We keep getting asked for a complete street skateboard that isn't a toy, for teenagers and adults up to 100 kg. They ride it on pavements, steer by leaning, stamp on either turned-up end to lift it, and slide the trucks along kerbs, so no nut or bolt may be what scrapes. Plan on 20,000 a year. It has to cost us no more than about €30 to make, boxed parts and assembly included.

It will be ridden hard. Allow three times the rider's weight in the middle of the board, four times on one truck when someone lands with both feet over it, and the rider's weight pushing back on one truck when the wheels meet the edge of a slab. It should lean at least 14 degrees each way before anything touches, and at that lean turn on a radius of 1 m or less, measured to the middle of the board. Riders must be able to make the steering firmer or softer without taking it apart. The standing surface should be no more than 110 mm off the ground, so that pushing isn't tiring. Keep the whole thing under 3.2 kg and within 900 x 240 mm, which is our carton. It lives outdoors and will get damp.

Skate-shop spares have to fit. That means four truck holes at 41.3 mm across the board by 54 mm along it, for 10-32 countersunk screws 1 inch long, and wheels on two 8 x 22 x 7 mm bearings set 10 mm apart. Every nut should suit the usual skate tool, with its 3/8, 1/2 and 9/16 inch sockets. How it's made and who makes it is up to you.

The designer's answer:

**What the rider does to it**

The rider weighs 1 kN. That gives me 3 kN in the middle of the deck, 4 kN on one truck (2 kN at each wheel), and 1 kN lengthwise on one truck. The other hard demands are geometric: 14° of lean, a 1 m turn and a standing surface below 110 mm. They pull against each other, because lean needs room above the wheels and room raises the board.

**Turning lean into steer**

Each truck needs an axle that swings about a sloping line, so that leaning the deck yaws the axle. A steel hinge pin with return springs would do it. But if the rider shifts his weight 30 mm, each truck gets 15 N·m, or 750 N on a spring 20 mm from the pin. That means two stout springs, two bored lugs and grease in the wet. I choose a cast hanger held at two points: a round-ended stub in a plastic pivot cup, and a ring squeezed between two rubber bushings on a kingpin. The bushings are joint and spring in one, and the kingpin nut sets their firmness.

The slope of the line from ball to ring sets the steering: tan(steer) = sin(lean) × tan(slope). The axles sit 423.6 mm apart. At 14° of lean a 40° slope turns on 211.8 / 0.203 = 1.04 m, which misses. At 50° it is 211.8 / 0.288 = 0.73 m. I take 50° and face the kingpins inward, so that the two axles yaw in opposite senses.

The axle lies 55 mm below the deck and the wheels are 60 mm across. A tread then meets the deck at 16° of lean. Wheels of 70 mm would roll better over cracks, but they touch before 14°. Curing that lifts the board about 7 mm and adds weight, so I stay at 60.

**A deck that survives the middle**

With 3 kN midway between the axles the bending moment is 3,000 × 423.6 / 4 = 318 N·m. Seven 1/16 in maple veneers make 11.1 mm. Across 209.6 mm that gives 74 MPa, or about 80 if the two crosswise plies carry nothing, against roughly 100 for maple plywood. Five plies would see 144 MPa. A solid polypropylene deck of the same thickness would sag some 44 mm under a standing rider, where maple sags about 7, and ribs would need a large mould.

The veneers are glued over a form that gives both 22° kicks, then drilled, profiled, sanded and varnished. The form curves one way only. It keeps all seven plies whole and the tool simple, but the deck is flat across and gives up the foothold and stiffness of a dished one. The flat runs 18 mm past the outer holes, so the truck's plate ends 4.5 mm before the bend. The full weight on the tail's tip bends the wood at the outer holes to about 40 MPa (1,000 N × 164 mm / 4,100 mm³), of the roughly 100 it bears; a hard stamp is to be tested.

**Trucks at 40,000 a year**

Cost decides here. A forged hanger would need an 8 mm hole drilled 144 mm deep for its axle. Casting aluminium A356 round a knurled axle does away with that hole and the fit. Gravity dies rather than pressure dies let both castings take a T6 heat treatment. They ask for draft, blended corners and even sections.

The axle is 42CrMo4, 7.94 mm across, hardened and ground. The wheel's centre is 12.8 mm outside the hanger's end, so a landing bends it to 2,000 × 12.8 / 49 = 520 MPa, and this steel hardened and tempered bears about 900. The hanger's shoulder tapers from 15.5 mm across at its root to 12.5 at its end. As a solid round the end sees 2,000 × 12.8 / 192 = 133 MPa, against about 185 in T6. The beam swells toward the middle, where its crown stands 8.1 mm nearer the road than the kingpin's tip and 10.7 mm off the ground. That is the metal that meets the kerb. When one truck slides on a 150 mm kerb and the other's wheels are down on the road, the sine of the board's slope is (150 + 19 - 30) / 423.6 = 0.33, which is 19°. A crown only 3.3 mm beyond the pin would let its tip touch at 9°. This one keeps pin and nut clear to about 21° while nothing gives, even with the nut a turn looser.

The kingpin is 3/8-24 in bolt steel 23MnB4, cold headed, with rolled splines and thread, then hardened. A 1 kN blow at the axle becomes 1 × 45.5 / 34.5 = 1.3 kN at the ring, because both lever about the ball. The splines that hold the pin in the baseplate end 20.4 mm short of there, so it sees 1,320 × 20.4 / 85 = 317 MPa, against 640 when hardened to class 8.8. They grip 15 mm of the bore, which keeps the peak pressure to 1,320 / 144 + 6 × 1,320 × 27.9 / 2,160 = 111 MPa, against the casting's 185. The head sits in a recess under the plate, clear of the deck.

The bushings are poured polyurethane, a thermoset rubber, of 90A hardness. The barrel on the deck side is 14 mm high and the cone on the road side 10 mm; each is squeezed 0.75 mm when fitted. Drawn steel cup washers stop their ends from spreading. The pivot cup is injection-moulded TPU.

**Wheels and spares**

The wheels are poured in 99A polyurethane and the tread is then turned. Their bearing seats are 21.6 mm, so they stretch over 22 mm bearings. A 10 mm steel spacer carries the nut's clamp between the inner rings if it is overtightened, and thin washers keep the nut and hanger off the shields. I buy the 608 bearings, lock nuts, mounting screws and grip tape. With 0.6 mm of tape, 11.1 of deck, 5.5 of plate and 6 of nut, the 25.4 mm mounting screw stands 2.2 mm proud.

**Building it**

1. Press the kingpin into the baseplate from below, then push in the pivot cup.
2. Add the large cup washer and barrel bushing. Put the hanger's stub in its cup and lower the ring over the pin.
3. Add the cone bushing, small cup washer and nut, and tighten until the tip stands 1.8 mm past the nut.
4. Stick the grip tape on the deck, trim and pierce it, and bolt on both trucks.
5. Press the bearings and spacer into each wheel, then fit washer, wheel, washer and nut with 0.2 mm of end play.

**Check against the brief**

- Carton: met, 793 x 209.6 mm.
- Mass: met at 2.83 kg. That is about 1.2 for the deck, 1.0 for the trucks, 0.45 for wheels and bearings, and the rest tape and screws.
- Standing surface: met, 30 + 55 + 11.1 + 0.6 = 96.7 mm.
- Lean: 16° on a rigid pivot. Under a rider 14° isn't shown, as the give eats into the 2.9 mm left there between tread and deck. At 16° a turning wheel catches the wood and can throw the rider. The guard against that is missed: the baseplate needs stops that halt the hanger between 14° and 16°. Their place and strength, and the wheels' clearance with the bushings squashed, are to be worked out. The stops aren't in the model yet, and it can't be released without them.
- Turn: 0.73 m on a rigid pivot. Give in the bushings may cost a tenth to a fifth of the steer, so expect up to about 0.9 m with 90A rubber. A loss of over a quarter would miss 1 m; to be tested.
- 3 kN in the middle: met by calculation in a dry deck, at 80 MPa of about 100. Damp weakens maple; whether seven plies are then enough is to be worked out. Each truck gets 1.5 kN, less than in a landing.
- 4 kN on one truck: the axle and the hanger's ends hold by the sums above, the rest of the hanger's beam is estimated at about 60 MPa, still to be tested, and each bearing takes 1 kN of its roughly 1.4 kN static rating. The pivot cup sees about 28 MPa under the ball; it and the socket's 1.6 mm floor are to be tested, as are the wheels.
- 1 kN pushing back: met by calculation in the kingpin and its bore; the hanger's ring and the bushings are to be tested.
- Kerbs: met on top of the kerb with a new hanger and the board level, when 8.1 mm of metal lies beyond the kingpin. Missed along its side: the axle's tips stand 2.0 mm and their nuts 1.4 mm outside the wheels' faces, which must be moved out past them. Not shown at the 19° slope of a 150 mm kerb: only about 0.8 mm is to spare with the nut a turn looser, and sliding wears that away. The pivot cup and bushings also take some of it as they give under the rider; how much, and how long the rest lasts, is to be tested, and the crown raised if it's too little.
- Firmer or softer: met. The nut tightens freely, and one turn looser takes 25.4 / 24 = 1.06 mm off the 1.5 mm of squeeze. That is as far as it may go, since it leaves only 0.4 mm of squeeze and 0.3 mm of full thread past the nut. Light riders may want softer bushings.
- Spares: met, by the 41.3 x 54 mm hole pattern, 1 in 10-32 screws and 8 x 22 x 7 mm bearings 10 mm apart.
- Tool: the nut sizes (9.5, 12.7 and 14.3 mm) suit it, but the hanger's ring comes within 6.4 mm of the inner mounting nuts' axes, so the socket's fit there is to be tested, as is its reach to the kingpin nut, which lies about 14 mm below the crown.
- Damp: varnish and plating guard most parts, but the mounting screws and speed washers are only blackened and need zinc, and the bearings need rubber seals, since shields let water in; to be tested.
- €30: not costed; quotes for 20,000 a year, box and assembly included, must settle it before release. The cast-in axle, one-way form, rolled kingpin and bought bearings serve it.

Other weak spots: the axle's tip stands only 0.7 mm past its nut, and its thread starts about 1 mm inside the outer bearing. The wheel's seats stay as moulded, so the 0.4 mm of stretch must take up their scatter.

design.py (build123d, millimetres) builds the pieces and their assembly, and ends with product, the parts list, where each made piece names the folder of its shop programs. Its other words: bodies: what moves as one, the first standing still; joins: how the copies of a body hold; joints: a tree, each at 0 in the pose drawn; flexible: thin and springy; stops: copies that meet at the end of a range; rolls: how it runs on the floor; order: each copy with the way it comes from, and how far; show: about six seconds of the product at work; along: threaded on before the wire is fixed; bends: pressed aside as the other moves; carries: the load of its use; yearly: how many are made in a year; spec: the ratings, loads, sizes and flows of such a product.

FILE: design.py
from math import acos, atan2, cos, degrees, radians, sin, tan

from build123d import *


# Deck: its origin is on the underside, midway between the trucks; the nose points to -Y.
# Seven whole 1/16 in maple plies, the third and fifth crosswise. The form curves one way only, so it has kicks but no concave
DECK_W, WHEELBASE = 209.6, 355.6
DECK_T, RAIL_R = 11.1, 3.5
KICK_RUN, KICK_R, KICK_ANGLE = 18, 110, 22  # flat past the outer holes, then the kick
NOSE, TAIL = 174.8, 173  # along the wood, from the outer holes
NOSE_ARCS, TAIL_ARCS = [(550, 9), (85, 55)], [(480, 10.5), (90, 53.5)]  # flank and shoulder: radius, angle
HOLES_X, HOLES_Y, HOLE_D = 41.3, 54, 5.1  # standard new-school truck pattern
GRIP_T = 0.6

# Truck: origin on the deck in the middle of the holes, Y toward the board's end, Z toward the road.
RING_Y, AXLE_Y = -15, 7
RING_Z, AXLE_Z, BALL_Z = 44, 55, 9.5
KINGPIN_TILT, PIVOT_ANGLE = 12, 50
SWING = 24  # of the hanger, until a wheel touches the deck at 16 degrees of lean and 18 of steer

# Baseplate
PLATE_W, PLATE_OUT, PLATE_IN, PLATE_R = 53, 40.5, 35.5, 6
PLATE_OUT_BOW, PLATE_IN_BOW, MARGIN = 1, 4, 0.8
PLATE_T, DRAFT, BLEND_R, EDGE_R = 5.5, 3, 1.5, 0.8
BOSS_FOOT, BOSS_TOP_D = (28, 32), 23  # round the kingpin
HOUSING_FOOT, HOUSING_TOP, HOUSING_CREST = (25, 38, 4), (22, 28, 4), 17.5  # round the pivot: width, length, corner
MOUTH_D, CREST_D, MOUTH_RISE = 20, 32, 3  # the housing's top is dished round the socket
SADDLE_W, SADDLE_H = 21, 10.5
POCKET_Y, POCKET_MOUTH, POCKET_ROOF, POCKET_DEPTH = 30.5, (16, 10, 3), (13, 4, 1.5), 10
SOCKET_D, SOCKET_DEPTH = 15.88, 4  # 5/8 in; depth to the ball's centre
SOCKET_GRIP, SOCKET_FLARE = 0.3, 14  # the pivot cup's oversize, and the angle at which its mouth opens for the stub to rock
COLLAR_D, COLLAR_T = 19, 1  # the pivot cup's collar covers the socket's rim
RECESS, RECESS_Y, RECESS_D, KINGPIN_HOLE_D = (17.5, 20), -22, 16, 9.6  # mouth and roof of the kingpin head's recess

# Hanger: origin in the middle of its ring, Z along the kingpin.
HANGER_L, BEAM_L, SHOULDER_D = 144, 140, (15.5, 12.5)  # the ends lie inside the wheels
RING_D, RING_T, RING_BLEND_R, WING_R, KEEL_R = 35, 9, 8, 4, 8
WEB_T, EYE_D, STUB_D, SEAT_PLAY = 4, 15, 12, 0.1
NOTCH_W, NOTCH_R, NOTCH_Z = 31, 10, 4.6
# The beam swells toward the middle: size far out, size in the middle, where it is half way, how abruptly.
BARREL_R, KEEL_DEPTH = (8.3, 10.3, 35, 2), (1.5, 30, 19.5, 2)
WING_REACH, WING_DROP = (5.5, 24, 21, 3), (0, 15.3, 34, 6)
CROWN = (1, 9, 50, 6)  # the barrel's middle lies so far toward the road from the axle: metal to grind on, 8 beyond the kingpin
CREASE = (0, 1, 50, 6)  # how far the barrel's flank is drawn in over the wing: at 1 it stands at the draft
HOLLOW = (0, 40, 42, 4)  # the angle at which the underside arches in

# Axle, 5/16-24 UNF; kingpin, 3/8-24 UNF x 2 1/4 in; mounting screws, 10-32 UNF x 1 in
UNF24, UNF32 = 25.4 / 24, 25.4 / 32
AXLE_D, AXLE_L, AXLE_THREAD, TIP_CHAMFER = 7.94, 209.6, 9, 0.5
KNURL_D, KNURL_L = 8.1, 94  # the band that the hanger is cast onto, its teeth drawn plain
KINGPIN_D, KINGPIN_L, KINGPIN_THREAD, KINGPIN_TIP = 9.53, 57.2, 16, 21.8  # tip above the ring's middle
HEAD_D, HEAD_H, HEAD_R = 14, 5, 0.4
SPLINE_D, SPLINE_L = 9.7, 15  # drawn plain; the crests roll up to 9.9 across and cut into the baseplate
SCREW_D, SCREW_L, SCREW_HEAD_D, SCREW_ANGLE, SCREW_KEY = 4.83, 25.4, 9.5, 82, 3.18
KINGPIN_NUT, AXLE_NUT, MOUNT_NUT = (14.3, 7.2), (12.7, 6.4), (9.5, 6)  # across flats, height

# Bushings and cup washers
BUSHING_D, BARREL_END_D, CONE_END_D, BUSHING_BORE, BUSHING_R = 25, 24.7, 20, 9.7, 3
BARREL_H, CONE_H, PRELOAD, BAND_H = 13.25, 9.25, 0.75, 3.8  # fitted heights, the squeeze of each, the band in the hanger's seat
PIN_DRAFT = 0.75  # of the bushings' bore
CUP_T, CUP_HOLE_D, CUP_LIP, CUP_PLAY = 1.52, 9.8, 1.8, 0.4

# Wheel, on two 608 bearings
WHEEL_D, WHEEL_W, TREAD_W, FACE_D, SIDE_R = 60, 36, 19, 35, 22
BEARING_BORE, BEARING_D, BEARING_W, INNER_RING_D, SHIELD_D = 8, 22, 7, 12.5, 19
DISH_D, SEAT_D, WEB_BORE = 31, 21.6, 17  # the seat stretches over the bearing
SPACER_L, SPACER_D, SPACER_BORE = 10, 11.1, 8.2
WASHER_D, WASHER_T, END_PLAY = 11.5, 0.76, 0.2

TRUCK_Y = (WHEELBASE + HOLES_Y) / 2
KICK_Y = TRUCK_Y + HOLES_Y / 2 + KICK_RUN
DECK_Z = WHEEL_D / 2 + AXLE_Z
HUB_W = SPACER_L + 2 * BEARING_W
WHEEL_X = HANGER_L / 2 + WASHER_T + HUB_W / 2
SEAT_Z = -(WEB_T / 2 + BARREL_H + CUP_T)
HEAD_Z = KINGPIN_TIP - KINGPIN_L
SINK_DEPTH = SCREW_HEAD_D / 2 / tan(radians(SCREW_ANGLE / 2))  # to the point of the head's cone
STATIONS = [k * BEAM_L / 24 for k in range(-12, 13)]
HOLES = [(x * HOLES_X / 2, y * HOLES_Y / 2) for y in (-1, 1) for x in (-1, 1)]
DECK_HOLES = [(x, y + end * TRUCK_Y) for end in (-1, 1) for x, y in HOLES]

BALL_Y = RING_Y + (RING_Z - BALL_Z) / tan(radians(PIVOT_ANGLE))
STUB_TILT = degrees(atan2(BALL_Y - AXLE_Y, AXLE_Z - BALL_Z))
KINGPIN = Plane(Pos(0, RING_Y, RING_Z) * Rot(-KINGPIN_TILT, 0, 0))
SOCKET = Plane(Pos(0, BALL_Y, BALL_Z) * Rot(STUB_TILT, 0, 0))
AXLE_AT = KINGPIN.to_local_coords(Vector(0, AXLE_Y, AXLE_Z))
STUB = Plane(KINGPIN.location.inverse() * SOCKET.location)


def end_arcs(length, arcs):
    """One side of the nose or tail in plan, from the straight rail to the tip: (centre, radius, from, to) of each arc."""
    kick, centre, last, angle, chain = radians(KICK_ANGLE), Vector(DECK_W / 2, 0), 0, 0, []
    tip = KICK_Y + KICK_R * sin(kick) + (length - KICK_RUN - KICK_R * kick) * cos(kick)
    for radius, turn in arcs:
        centre += Vector(last - radius, 0).rotate(Axis.Z, angle)
        chain.append((centre, radius, angle, angle + turn))
        last, angle = radius, angle + turn
    radius = last + centre.X / cos(radians(angle))
    centre += Vector(last - radius, 0).rotate(Axis.Z, angle)
    chain.append((centre, radius, angle, 90))
    return [(c + Vector(0, tip - centre.Y - radius), r, a, b) for c, r, a, b in chain]


def deck_outline(inset=0):
    with BuildSketch() as plan:
        with BuildLine():
            rail = []
            for way, length, arcs in ((1, TAIL, TAIL_ARCS), (-1, NOSE, NOSE_ARCS)):
                side = [CenterArc((c.X, way * c.Y), r - inset, way * a, way * (b - a)) for c, r, a, b in end_arcs(length, arcs)]
                rail.append(side[0] @ 0)
            Line(*rail)
            mirror(about=Plane.YZ)
        make_face()
    return plan.sketch


def deck_layer(low, high, inset=0):
    """What lies between two heights over the deck's underside, inside its outline."""
    with BuildPart() as layer:
        with BuildLine(Plane.YZ) as spine:
            Line((-KICK_Y, 0), (KICK_Y, 0))
            for way in (-1, 1):
                bend = CenterArc((way * KICK_Y, KICK_R), KICK_R, -90, way * KICK_ANGLE)
                PolarLine(bend @ 1, NOSE, 90 - way * (90 - KICK_ANGLE))
        with BuildSketch(Plane.XZ), Locations((0, (low + high) / 2)):
            Rectangle(DECK_W + 10, high - low)
        sweep(path=spine.wire())
        extrude(deck_outline(inset), NOSE, both=True, mode=Mode.INTERSECT)
    return layer.part


def make_deck():
    with BuildPart() as deck:
        add(deck_layer(0, DECK_T))
        walls = [f for f in deck.faces() if abs(f.normal_at().Z) < 0.01]
        fillet([e for f in walls for e in f.edges() if abs(e.tangent_at().Z) < 0.9], RAIL_R)
        with Locations([(x, y, DECK_T + GRIP_T) for x, y in DECK_HOLES]):
            CounterSinkHole(HOLE_D / 2, SCREW_HEAD_D / 2, counter_sink_angle=SCREW_ANGLE)
    return deck.part


def make_grip_tape():
    with BuildPart() as tape:
        add(deck_layer(DECK_T, DECK_T + GRIP_T, RAIL_R + 1))
        with Locations([(x, y, DECK_T + GRIP_T) for x, y in DECK_HOLES]):
            CounterSinkHole(HOLE_D / 2, SCREW_HEAD_D / 2, counter_sink_angle=SCREW_ANGLE)
    return tape.part


def make_pivot_housing():
    with BuildPart() as housing:
        with BuildSketch(Plane.XY.offset(PLATE_T)), Locations((0, PLATE_OUT - MARGIN - HOUSING_FOOT[1] / 2)):
            RectangleRounded(*HOUSING_FOOT)
        with BuildSketch(SOCKET.offset(SOCKET_DEPTH + MOUTH_RISE)), Locations((0, HOUSING_CREST - HOUSING_TOP[1] / 2)):
            RectangleRounded(*HOUSING_TOP)
        loft()
        fillet(housing.faces().filter_by(SOCKET).edges(), EDGE_R)
        with Locations(SOCKET.offset(SOCKET_DEPTH)):
            Cone(MOUTH_D / 2, CREST_D / 2, MOUTH_RISE, align=(Align.CENTER, Align.CENTER, Align.MIN), mode=Mode.SUBTRACT)
    return housing.part


def make_plate_body():
    """The baseplate as cast, before its pivot socket and holes."""
    with BuildPart() as plate:
        Box(2 * PLATE_W, 2 * PLATE_W, PLATE_T, align=(Align.CENTER, Align.CENTER, Align.MIN))
        with BuildSketch(Plane.XY.offset(PLATE_T)), Locations((0, BOSS_FOOT[1] / 2 + MARGIN - PLATE_IN)):
            Ellipse(BOSS_FOOT[0] / 2, BOSS_FOOT[1] / 2)
        with BuildSketch(KINGPIN.offset(SEAT_Z)):
            Circle(BOSS_TOP_D / 2)
        loft()
        add(make_pivot_housing())
        with BuildSketch(Plane.XZ) as saddle, Locations((0, PLATE_T)):
            Trapezoid(SADDLE_W, SADDLE_H - PLATE_T, 90 - 4 * DRAFT, align=(Align.CENTER, Align.MIN))
            fillet(saddle.vertices().group_by(Axis.Y)[-1], 2 * BLEND_R)
        extrude(amount=BALL_Y, both=True)
        fillet(plate.faces().filter_by(Plane.XY).sort_by(Axis.Z)[1].inner_wires()[0].edges(), BLEND_R)
        with BuildSketch() as flange:
            with BuildLine():
                out = SagittaArc((PLATE_W / 2, PLATE_OUT - PLATE_OUT_BOW), (-PLATE_W / 2, PLATE_OUT - PLATE_OUT_BOW), -PLATE_OUT_BOW)
                inner = SagittaArc((-PLATE_W / 2, PLATE_IN_BOW - PLATE_IN), (PLATE_W / 2, PLATE_IN_BOW - PLATE_IN), -PLATE_IN_BOW)
                Line(out @ 1, inner @ 0)
                Line(inner @ 1, out @ 0)
            make_face()
            fillet(flange.vertices(), PLATE_R)
        extrude(amount=RING_Z, taper=DRAFT, mode=Mode.INTERSECT)
        sides = [face for face in plate.faces() if face.bounding_box().min.Z < 0.1]
        fillet([edge for face in sides for edge in face.edges() if edge.center().Z > PLATE_T - 0.1], EDGE_R)
        with BuildSketch(), Locations((0, POCKET_Y)):
            RectangleRounded(*POCKET_MOUTH)
        with BuildSketch(Plane.XY.offset(POCKET_DEPTH)), Locations((0, POCKET_Y)):
            RectangleRounded(*POCKET_ROOF)
        loft(mode=Mode.SUBTRACT)
        fillet(plate.edges().filter_by_position(Axis.Z, POCKET_DEPTH - 0.001, POCKET_DEPTH + 0.001), EDGE_R)
        with BuildSketch(), Locations((0, RECESS_Y)):
            Ellipse(RECESS[0] / 2, RECESS[1] / 2)
        with BuildSketch(KINGPIN.offset(HEAD_Z)):
            Circle(RECESS_D / 2)
        loft(mode=Mode.SUBTRACT)
        fillet(plate.faces().filter_by(KINGPIN).sort_by(Axis.Z)[0].edges(), BLEND_R)
    return plate.part


def make_bullet(diameter, length):
    """A round-ended pin, its ball's centre at the origin."""
    with BuildPart() as pin:
        with BuildSketch(Plane.XZ):
            with BuildLine():
                RadiusArc((0, -diameter / 2), (diameter / 2, 0), -diameter / 2)
                Polyline((diameter / 2, 0), (diameter / 2, length), (0, length), (0, -diameter / 2))
            make_face()
        revolve(axis=Axis.Z)
    return pin.part


def make_baseplate():
    with BuildPart() as plate:
        add(make_plate_body())
        with Locations(SOCKET):
            add(make_bullet(SOCKET_D, 2 * SOCKET_DEPTH), mode=Mode.SUBTRACT)
        with Locations(KINGPIN.offset(HEAD_Z)):
            Hole(KINGPIN_HOLE_D / 2)
        with Locations(HOLES):
            Hole(HOLE_D / 2)
    return plate.part


def swell(x, far, middle, half, power):
    return far + (middle - far) / (1 + abs(x / half) ** power)


def beam_section(x):
    """The beam's outline: a belt round the axle's barrel, the wing's edge and the keel that runs into the stub."""
    axle, keel = Vector(AXLE_AT.Y, AXLE_AT.Z), AXLE_AT - STUB.z_dir * swell(x, *KEEL_DEPTH)
    barrel, wing = axle + Vector(0, swell(x, *CROWN)).rotate(Axis.Z, KINGPIN_TILT), axle - Vector(swell(x, *WING_REACH), swell(x, *WING_DROP))
    lobes = [(barrel, swell(x, *BARREL_R)), (wing, WING_R), (Vector(keel.Y, keel.Z), KEEL_R)]
    sides = [degrees(atan2((q - p).Y, (q - p).X) - acos((r - s) / (q - p).length)) for (p, r), (q, s) in zip(lobes, lobes[1:] + lobes)]
    crease, hollow = (180 - DRAFT - sides[0] % 360) * swell(x, *CREASE), swell(x, *HOLLOW)
    with BuildSketch() as section:
        with BuildLine():
            turns = [(sides[2], sides[0] + crease), (sides[0] - crease, sides[1] + hollow), (sides[1] - hollow, sides[2])]
            arcs = [CenterArc(c, r, start, (end - start) % 360) for (c, r), (start, end) in zip(lobes, turns)]
            for a, b in zip(arcs, arcs[1:]):
                Spline(a @ 1, b @ 0, tangents=(a % 1, b % 0))
            Line(arcs[2] @ 1, arcs[0] @ 0)
        make_face()
    return section.sketch


def make_hanger():
    seat, web, eye, lean = BUSHING_D / 2 + SEAT_PLAY, WEB_T / 2, EYE_D / 2, tan(radians(DRAFT))
    with BuildPart() as hanger:
        for x in STATIONS:
            with BuildSketch(Plane.YZ.offset(x)):
                add(beam_section(x))
        loft()
        with BuildSketch(Plane.XZ):
            SlotOverall(RING_D, RING_T)
            split(bisect_by=Plane.YZ)
        revolve(axis=Axis.Z)
        fillet(hanger.edges(Select.NEW), RING_BLEND_R)
        with Locations(STUB):
            add(make_bullet(STUB_D, (AXLE_AT - STUB.origin).length / 2))
        with BuildSketch(Plane.XY.offset(NOTCH_Z)), Locations((0, seat + 2 * SEAT_PLAY)):  # room for nut and washer
            RectangleRounded(NOTCH_W, RING_D, NOTCH_R, align=(Align.CENTER, Align.MAX))
        extrude(amount=RING_D, taper=-DRAFT / 2, mode=Mode.SUBTRACT)
        with BuildSketch(Plane.XZ) as seats:  # the two bushing seats, and the wide eye that lets the ring rock
            Polygon((0, NOTCH_Z), (seat + lean * (NOTCH_Z - web), NOTCH_Z), (seat, web), (eye + lean * web, web), (eye, 0), (eye + lean * web, -web),
                    (seat, -web), (seat + 3 * lean * web, -WEB_T), (RING_D / 2 + web, -BARREL_H), (0, -BARREL_H), align=None)
            fillet(seats.vertices().filter_by(lambda v: v.X == seat), BLEND_R)
        revolve(axis=Axis.Z, mode=Mode.SUBTRACT)
        for way in (-1, 1):
            with Locations(Plane(AXLE_AT + Vector(way * BEAM_L / 2, 0, 0), z_dir=(way, 0, 0))):
                Cone(SHOULDER_D[0] / 2, SHOULDER_D[1] / 2, (HANGER_L - BEAM_L) / 2, align=(Align.CENTER, Align.CENTER, Align.MIN))
        with Locations(Pos(AXLE_AT) * Rot(0, 90, 0)):
            add(make_axle(), mode=Mode.SUBTRACT)
    return hanger.part


def make_axle():
    with BuildPart() as axle:
        Cylinder(AXLE_D / 2, AXLE_L)
        chamfer(axle.edges().filter_by(GeomType.CIRCLE), TIP_CHAMFER)
        Cylinder(KNURL_D / 2, KNURL_L)
    return axle.part


def make_kingpin():
    with BuildPart() as pin:
        with BuildSketch(Plane.XZ) as half:
            Polygon((0, -HEAD_H), (HEAD_D / 2, -HEAD_H), (HEAD_D / 2, 0), (SPLINE_D / 2, 0), (SPLINE_D / 2, SPLINE_L), (KINGPIN_D / 2, SPLINE_L + 1),
                    (KINGPIN_D / 2, KINGPIN_L - TIP_CHAMFER), (KINGPIN_D / 2 - TIP_CHAMFER, KINGPIN_L), (0, KINGPIN_L), align=None)
            fillet(half.vertices().group_by(Axis.X)[-1], HEAD_R)
        revolve(axis=Axis.Z)
    return pin.part


def make_pivot_cup():
    with BuildPart() as cup:
        add(make_bullet(SOCKET_D + SOCKET_GRIP, SOCKET_DEPTH))
        with BuildSketch(Plane.XY.offset(SOCKET_DEPTH)):
            Circle(COLLAR_D / 2)
        extrude(amount=COLLAR_T)
        add(make_bullet(STUB_D, SOCKET_DEPTH), mode=Mode.SUBTRACT)
        with BuildSketch():
            Circle(STUB_D / 2)
        extrude(amount=SOCKET_DEPTH + COLLAR_T, taper=-SOCKET_FLARE, mode=Mode.SUBTRACT)
    return cup.part


def make_bushing(cup_d, height):
    """Polyurethane, 90A. The end in the cup washer is at Z = 0; the other presses into the hanger's seat."""
    with BuildPart() as bushing:
        with BuildSketch(Plane.XZ) as half:
            top = height + PRELOAD
            Polygon((BUSHING_BORE / 2, 0), (cup_d / 2, 0), (BUSHING_D / 2, top - BAND_H), (BUSHING_D / 2, top), (BUSHING_BORE / 2 + top * tan(radians(PIN_DRAFT)), top), align=None)
            for end, radius in ((0, BUSHING_R), (-1, BLEND_R)):
                fillet(half.vertices().group_by(Axis.Y)[end].sort_by(Axis.X)[-1], radius)
        revolve(axis=Axis.Z)
    return bushing.part


def make_barrel_bushing():
    return make_bushing(BARREL_END_D, BARREL_H)


def make_cone_bushing():
    return make_bushing(CONE_END_D, CONE_H)


def make_cup_washer(bushing_d):
    """The bushing stands on Z = 0, inside the lip."""
    with BuildPart() as washer:
        with BuildSketch(Plane.XZ):
            with Locations((0, BUSHING_R)):
                SlotOverall(bushing_d + CUP_PLAY + 2 * CUP_T, 2 * (BUSHING_R + CUP_T))
                SlotOverall(bushing_d + CUP_PLAY, 2 * BUSHING_R, mode=Mode.SUBTRACT)
            with Locations((CUP_HOLE_D / 2, CUP_LIP)):
                Rectangle(bushing_d, bushing_d, align=(Align.MIN, Align.MAX), mode=Mode.INTERSECT)
        revolve(axis=Axis.Z)
    return washer.part


def make_large_cup_washer():
    return make_cup_washer(BARREL_END_D)


def make_small_cup_washer():
    return make_cup_washer(CONE_END_D)


def make_wheel():
    with BuildPart() as wheel:
        with BuildSketch(Plane.XZ) as half:
            with BuildLine():
                Polyline((WEB_BORE / 2, 0), (WEB_BORE / 2, SPACER_L / 2), (SEAT_D / 2, SPACER_L / 2), (SEAT_D / 2, HUB_W / 2), (DISH_D / 2, WHEEL_W / 2), (FACE_D / 2, WHEEL_W / 2))
                RadiusArc((FACE_D / 2, WHEEL_W / 2), (WHEEL_D / 2, TREAD_W / 2), SIDE_R)
                Line((WHEEL_D / 2, TREAD_W / 2), (WHEEL_D / 2, 0))
                mirror(about=Plane.XZ)
            make_face()
        revolve(axis=Axis.Z)
    return wheel.part


def make_ring(outside, bore, width):
    with BuildPart() as ring:
        with BuildSketch():
            Circle(outside / 2)
            Circle(bore / 2, mode=Mode.SUBTRACT)
        extrude(amount=width)
    return ring.part


def make_spacer():
    return make_ring(SPACER_D, SPACER_BORE, SPACER_L)


def make_speed_washer():
    return make_ring(WASHER_D, SPACER_BORE, WASHER_T)


def make_inner_ring():
    return make_ring(INNER_RING_D, BEARING_BORE, BEARING_W)


def make_outer_ring():
    with BuildPart() as ring:
        add(make_ring(BEARING_D, SHIELD_D, BEARING_W))
        with Locations((0, 0, 0.3)):
            add(make_ring(SHIELD_D, INNER_RING_D + 0.1, BEARING_W - 0.6))
    return ring.part


def make_lock_nut(thread_d, flats, height):
    with BuildPart() as nut:
        with BuildSketch(Plane.XZ) as half:
            r, hexagon = flats / 2, 0.65 * height
            Polygon((thread_d / 2, 0), (r, 0), (1.2 * r, 0.1 * r), (1.2 * r, hexagon - 0.1 * r), (0.95 * r, hexagon), (0.95 * r, height), (thread_d / 2, height), align=None)
            fillet(half.vertices().group_by(Axis.Y)[-1].sort_by(Axis.X)[-1], height / 6)
        revolve(axis=Axis.Z)
        with BuildSketch():
            RegularPolygon(r, 6, major_radius=False, rotation=30)
        extrude(amount=height, mode=Mode.INTERSECT)
    return nut.part


def make_screw():
    with BuildPart() as screw:
        with BuildSketch(Plane.XZ):
            Polygon((0, 0), (0, -SCREW_L), (SCREW_D / 2 - TIP_CHAMFER, -SCREW_L), (SCREW_D / 2, TIP_CHAMFER - SCREW_L),
                    (SCREW_D / 2, SINK_DEPTH * (SCREW_D / SCREW_HEAD_D - 1)), (SCREW_HEAD_D / 2, 0), align=None)
        revolve(axis=Axis.Z)
        with BuildSketch():
            RegularPolygon(SCREW_KEY / 2, 6, major_radius=False)
        extrude(amount=-2, mode=Mode.SUBTRACT)
    return screw.part

FLIP = Rot(180, 0, 0)
TRUCKS = [Pos(0, -TRUCK_Y, DECK_Z) * FLIP, Pos(0, TRUCK_Y, DECK_Z) * Rot(0, 180, 0)]
RINGS = [truck * KINGPIN.location for truck in TRUCKS]
SOCKETS = [truck * SOCKET.location for truck in TRUCKS]
HUBS = [truck * Pos(way * WHEEL_X, AXLE_Y, AXLE_Z) * Rot(0, way * 90, 0) for truck in TRUCKS for way in (-1, 1)]  # Z outward
BEARINGS = [hub * Pos(0, 0, z) for hub in HUBS for z in (-HUB_W / 2, SPACER_L / 2)]
BOLTS = [truck * Pos(x, y) for truck in TRUCKS for x, y in HOLES]

if __name__ == "__main__":
    baseplate, hanger, axle, kingpin, pivot_cup = make_baseplate(), make_hanger(), make_axle(), make_kingpin(), make_pivot_cup()
    barrel, cone, large_cup, small_cup = make_barrel_bushing(), make_cone_bushing(), make_large_cup_washer(), make_small_cup_washer()
    wheel, spacer, washer, inner_ring, outer_ring = make_wheel(), make_spacer(), make_speed_washer(), make_inner_ring(), make_outer_ring()
    kingpin_nut, axle_nut = make_lock_nut(KINGPIN_D, *KINGPIN_NUT), make_lock_nut(AXLE_D, *AXLE_NUT)
    screw, mount_nut = make_screw(), make_lock_nut(SCREW_D, *MOUNT_NUT)
    assembly = Compound(children=[
        Pos(0, 0, DECK_Z) * make_deck(),  # Deck-1
        Pos(0, 0, DECK_Z) * make_grip_tape(),  # Grip tape-1
        *[truck * baseplate for truck in TRUCKS],  # Baseplate
        *[socket * pivot_cup for socket in SOCKETS],  # Pivot cup
        *[ring * Pos(0, 0, HEAD_Z) * kingpin for ring in RINGS],  # Kingpin
        *[ring * Pos(0, 0, SEAT_Z + CUP_T) * large_cup for ring in RINGS],  # Large cup washer
        *[ring * Pos(0, 0, SEAT_Z + CUP_T) * barrel for ring in RINGS],  # Barrel bushing
        *[ring * hanger for ring in RINGS],  # Hanger
        *[ring * Pos(AXLE_AT) * Rot(0, 90, 0) * axle for ring in RINGS],  # Axle
        *[ring * Pos(0, 0, WEB_T / 2 + CONE_H) * FLIP * cone for ring in RINGS],  # Cone bushing
        *[ring * Pos(0, 0, WEB_T / 2 + CONE_H) * FLIP * small_cup for ring in RINGS],  # Small cup washer
        *[ring * Pos(0, 0, WEB_T / 2 + CONE_H + CUP_T) * kingpin_nut for ring in RINGS],  # Kingpin lock nut
        *[hub * wheel for hub in HUBS],  # Wheel
        *[place * outer_ring for place in BEARINGS],  # Bearing outer ring
        *[place * inner_ring for place in BEARINGS],  # Bearing inner ring
        *[hub * Pos(0, 0, -SPACER_L / 2) * spacer for hub in HUBS],  # Spacer
        *[hub * Pos(0, 0, z) * washer for hub in HUBS for z in (-HUB_W / 2 - WASHER_T, HUB_W / 2)],  # Speed washer
        *[hub * Pos(0, 0, HUB_W / 2 + WASHER_T + END_PLAY) * axle_nut for hub in HUBS],  # Axle lock nut
        *[bolt * Pos(0, 0, -DECK_T - GRIP_T) * FLIP * screw for bolt in BOLTS],  # Mounting screw
        *[bolt * Pos(0, 0, PLATE_T) * mount_nut for bolt in BOLTS],  # Mounting lock nut
    ])


def thread(male, d, pitch, start, end):
    return {"male": male, "d": d, "pitch": pitch, "from": [0, 0, start], "to": [0, 0, end]}


def lock_nut(name, d, pitch, size):
    return {"bought": f"nylon-insert lock nut {name}", "finish": "zinc steel", "material": "steel", "threads": [thread(False, d, pitch, 0, size[1])]}


def along(place, length=1):
    return Plane(place).z_dir * length


def put(copy, place, way, travel):
    """The copy comes along the place's Z."""
    return {"put": [copy], "from": along(place, way), "travel": travel}


def truck_steps(n):
    ring, socket = RINGS[n - 1], SOCKETS[n - 1]
    return [
        # The hanger is poured round its axle in the die, and never slides on
        {"group": f"hanger {n}", "steps": [{"put": [f"Axle-{n}"]}, put(f"Hanger-{n}", ring * Rot(0, 90, 0), 1, 190)]},
        {"group": f"truck {n}", "steps": [
            {"put": [f"Baseplate-{n}"]}, put(f"Kingpin-{n}", ring, -1, 70), put(f"Pivot cup-{n}", socket, 1, 30),
            put(f"Large cup washer-{n}", ring, 1, 50), put(f"Barrel bushing-{n}", ring, 1, 50),
            {"put": [f"@hanger {n}"], "path": [along(socket, 4), along(ring, 60)]},
            put(f"Cone bushing-{n}", ring, 1, 35), put(f"Small cup washer-{n}", ring, 1, 30), put(f"Kingpin lock nut-{n}", ring, 1, 30)]},
        put(f"@truck {n}", TRUCKS[n - 1], 1, 40),
    ]


def wheel_steps(n):
    hub = HUBS[n - 1]
    inner, outer = ([f"Bearing outer ring-{k}", f"Bearing inner ring-{k}"] for k in (2 * n - 1, 2 * n))
    return [
        {"group": f"wheel {n}", "steps": [
            {"put": [f"Wheel-{n}"]}, {"put": inner, "from": along(hub, -1), "travel": 25},
            put(f"Spacer-{n}", hub, 1, 30), {"put": outer, "from": along(hub), "travel": 25}]},
        put(f"Speed washer-{2 * n - 1}", hub, 1, 45), put(f"@wheel {n}", hub, 1, 50),
        put(f"Speed washer-{2 * n}", hub, 1, 20), put(f"Axle lock nut-{n}", hub, 1, 20),
    ]


def copies(name, first, last):
    return [f"{name}-{n}" for n in range(first, last + 1)]


def hanger_body(n):
    return [f"Hanger-{n}", f"Axle-{n}", *copies("Spacer", 2 * n - 1, 2 * n), *copies("Axle lock nut", 2 * n - 1, 2 * n),
            *copies("Bearing inner ring", 4 * n - 3, 4 * n), *copies("Speed washer", 4 * n - 3, 4 * n)]


def pivot(name, n, on, moves):
    """A hanger swings about the line from its ball to its ring."""
    ring, ball = RINGS[n - 1].position, SOCKETS[n - 1].position
    return {"name": name, "type": "hinge", "on": on, "moves": moves, "at": ring, "axis": (ball - ring).normalized(), "range": [-SWING, SWING],
            "holds_by": [f"Barrel bushing-{n}", f"Hanger-{n}"],  # both bushings spring it back to the middle
            "lifted": True}


ENDS = {1: "front", 2: "rear"}
ON_BASEPLATE = ["Baseplate", "Pivot cup", "Kingpin", "Large cup washer", "Barrel bushing", "Cone bushing", "Small cup washer", "Kingpin lock nut"]
product = {
    "name": "Complete skateboard",
    "yearly": 20000,
    "pieces": {
        "Deck": {"folder": "deck", "material": "plywood", "finish": "maple"},
        "Baseplate": {"folder": "baseplate", "material": "aluminium A356", "finish": "aluminium"},
        "Hanger": {"folder": "hanger", "material": "aluminium A356", "finish": "aluminium"},
        "Axle": {"folder": "axle", "material": "alloy steel 42CrMo4", "finish": "nickel",
                 "threads": [thread(True, AXLE_D, UNF24, way * AXLE_L / 2, way * (AXLE_L / 2 - AXLE_THREAD)) for way in (-1, 1)]},
        "Kingpin": {"folder": "kingpin", "material": "bolt steel 23MnB4", "finish": "zinc steel",
                    "threads": [thread(True, KINGPIN_D, UNF24, KINGPIN_L, KINGPIN_L - KINGPIN_THREAD)]},
        "Pivot cup": {"folder": "pivot_cup", "material": "TPU", "finish": "black plastic"},
        "Barrel bushing": {"folder": "barrel_bushing", "material": "rubber", "finish": "black plastic"},
        "Cone bushing": {"folder": "cone_bushing", "material": "rubber", "finish": "black plastic"},
        "Wheel": {"folder": "wheel", "material": "rubber", "finish": "white plastic"},
        "Large cup washer": {"folder": "large_cup_washer", "material": "mild steel S235", "finish": "zinc steel"},
        "Small cup washer": {"folder": "small_cup_washer", "material": "mild steel S235", "finish": "zinc steel"},
        "Spacer": {"folder": "spacer", "material": "mild steel S235", "finish": "zinc steel"},
        "Speed washer": {"folder": "speed_washer", "material": "spring steel", "finish": "blackened steel"},
        "Grip tape": {"bought": "self-adhesive grip tape 9 x 33 in", "material": "PET", "finish": "black rubber", "flexible": True, "grams": 100},
        "Bearing outer ring": {"bought": "BEARING 608"},
        "Bearing inner ring": {"bought": "BEARING 608"},
        "Kingpin lock nut": lock_nut("3/8-24 UNF", KINGPIN_D, UNF24, KINGPIN_NUT),
        "Axle lock nut": lock_nut("5/16-24 UNF", AXLE_D, UNF24, AXLE_NUT),
        "Mounting lock nut": lock_nut("10-32 UNF", SCREW_D, UNF32, MOUNT_NUT),
        "Mounting screw": {"bought": "countersunk socket screw 10-32 UNF x 1 in", "finish": "blackened steel", "material": "steel",
                           "threads": [thread(True, SCREW_D, UNF32, -DECK_T, -SCREW_L)]},
    },
    "bodies": {
        "rear hanger": hanger_body(2),
        # The kingpin nuts are also the setting: one turn looser still leaves 0.4 of the bushings' 1.5 mm of squeeze, and full thread through the nylon
        "deck": ["Deck-1", "Grip tape-1", *copies("Mounting screw", 1, 8), *copies("Mounting lock nut", 1, 8), *[f"{piece}-{n}" for piece in ON_BASEPLATE for n in ENDS]],
        "front hanger": hanger_body(1),
        **{f"wheel {n}": [f"Wheel-{n}", *copies("Bearing outer ring", 2 * n - 1, 2 * n)] for n in range(1, 5)},
    },
    "joins": [
        ["Grip tape-1", "Deck-1", "glue"],
        *[[f"Hanger-{n}", f"Axle-{n}", "overmould"] for n in ENDS],  # cast in
        *[[f"{piece}-{n}", f"Baseplate-{n}", "press"] for piece in ("Kingpin", "Pivot cup") for n in ENDS],
        *[[f"Bearing outer ring-{n}", f"Wheel-{(n + 1) // 2}", "press"] for n in range(1, 9)],
    ],
    "joints": [
        pivot("lean", 2, "rear hanger", "deck"), pivot("steer", 1, "deck", "front hanger"),
        *[{"name": f"spin {n}", "type": "hinge", "on": f"{ENDS[(n + 1) // 2]} hanger", "moves": f"wheel {n}", "at": hub.position, "axis": [1, 0, 0]}
          for n, hub in enumerate(HUBS, 1)],
    ],
    "stops": [{"joint": joint, "at": way * SWING, "between": [f"Wheel-{n}", "Deck-1"]}
              for joint, way, n in (("steer", -1, 1), ("steer", 1, 2), ("lean", 1, 3), ("lean", -1, 4))],
    "bends": [[f"Cone bushing-{n}", f"Hanger-{n}"] for n in ENDS],  # the barrel bushing and the pivot cup give too
    "rolls": {"along": [0, -1, 0], "wheels": [[f"spin {n}", f"Wheel-{n}"] for n in range(1, 5)]},
    "order": [
        {"put": ["Deck-1"]}, {"put": ["Grip tape-1"], "from": [0, 0, 1], "travel": 80},  # trimmed and pierced once it is stuck on
        *truck_steps(1), *truck_steps(2),
        {"put": copies("Mounting screw", 1, 8), "from": [0, 0, 1], "travel": 40},
        {"put": copies("Mounting lock nut", 1, 8), "from": [0, 0, -1], "travel": 70},
        *[step for n in range(1, 5) for step in wheel_steps(n)],
    ],
    "show": [
        {"move": {"roll": 200}, "seconds": 1.5, "steady": True},
        {"move": {"roll": 300, "lean": 14, "steer": 14}, "seconds": 1.2},
        {"move": {"roll": 450, "lean": -14, "steer": -14}, "seconds": 2},
        {"move": {"roll": 550, "lean": 0, "steer": 0}, "seconds": 1.3},
    ],
    "carries": [{"on": ["Deck-1"], "newtons": 1000, "at": [0, 0, DECK_Z + DECK_T]}],  # the rider, midway between the trucks
    "spec": {"size": [DECK_W, 793, 147], "grams": 2825, "use": "outdoor"},
}
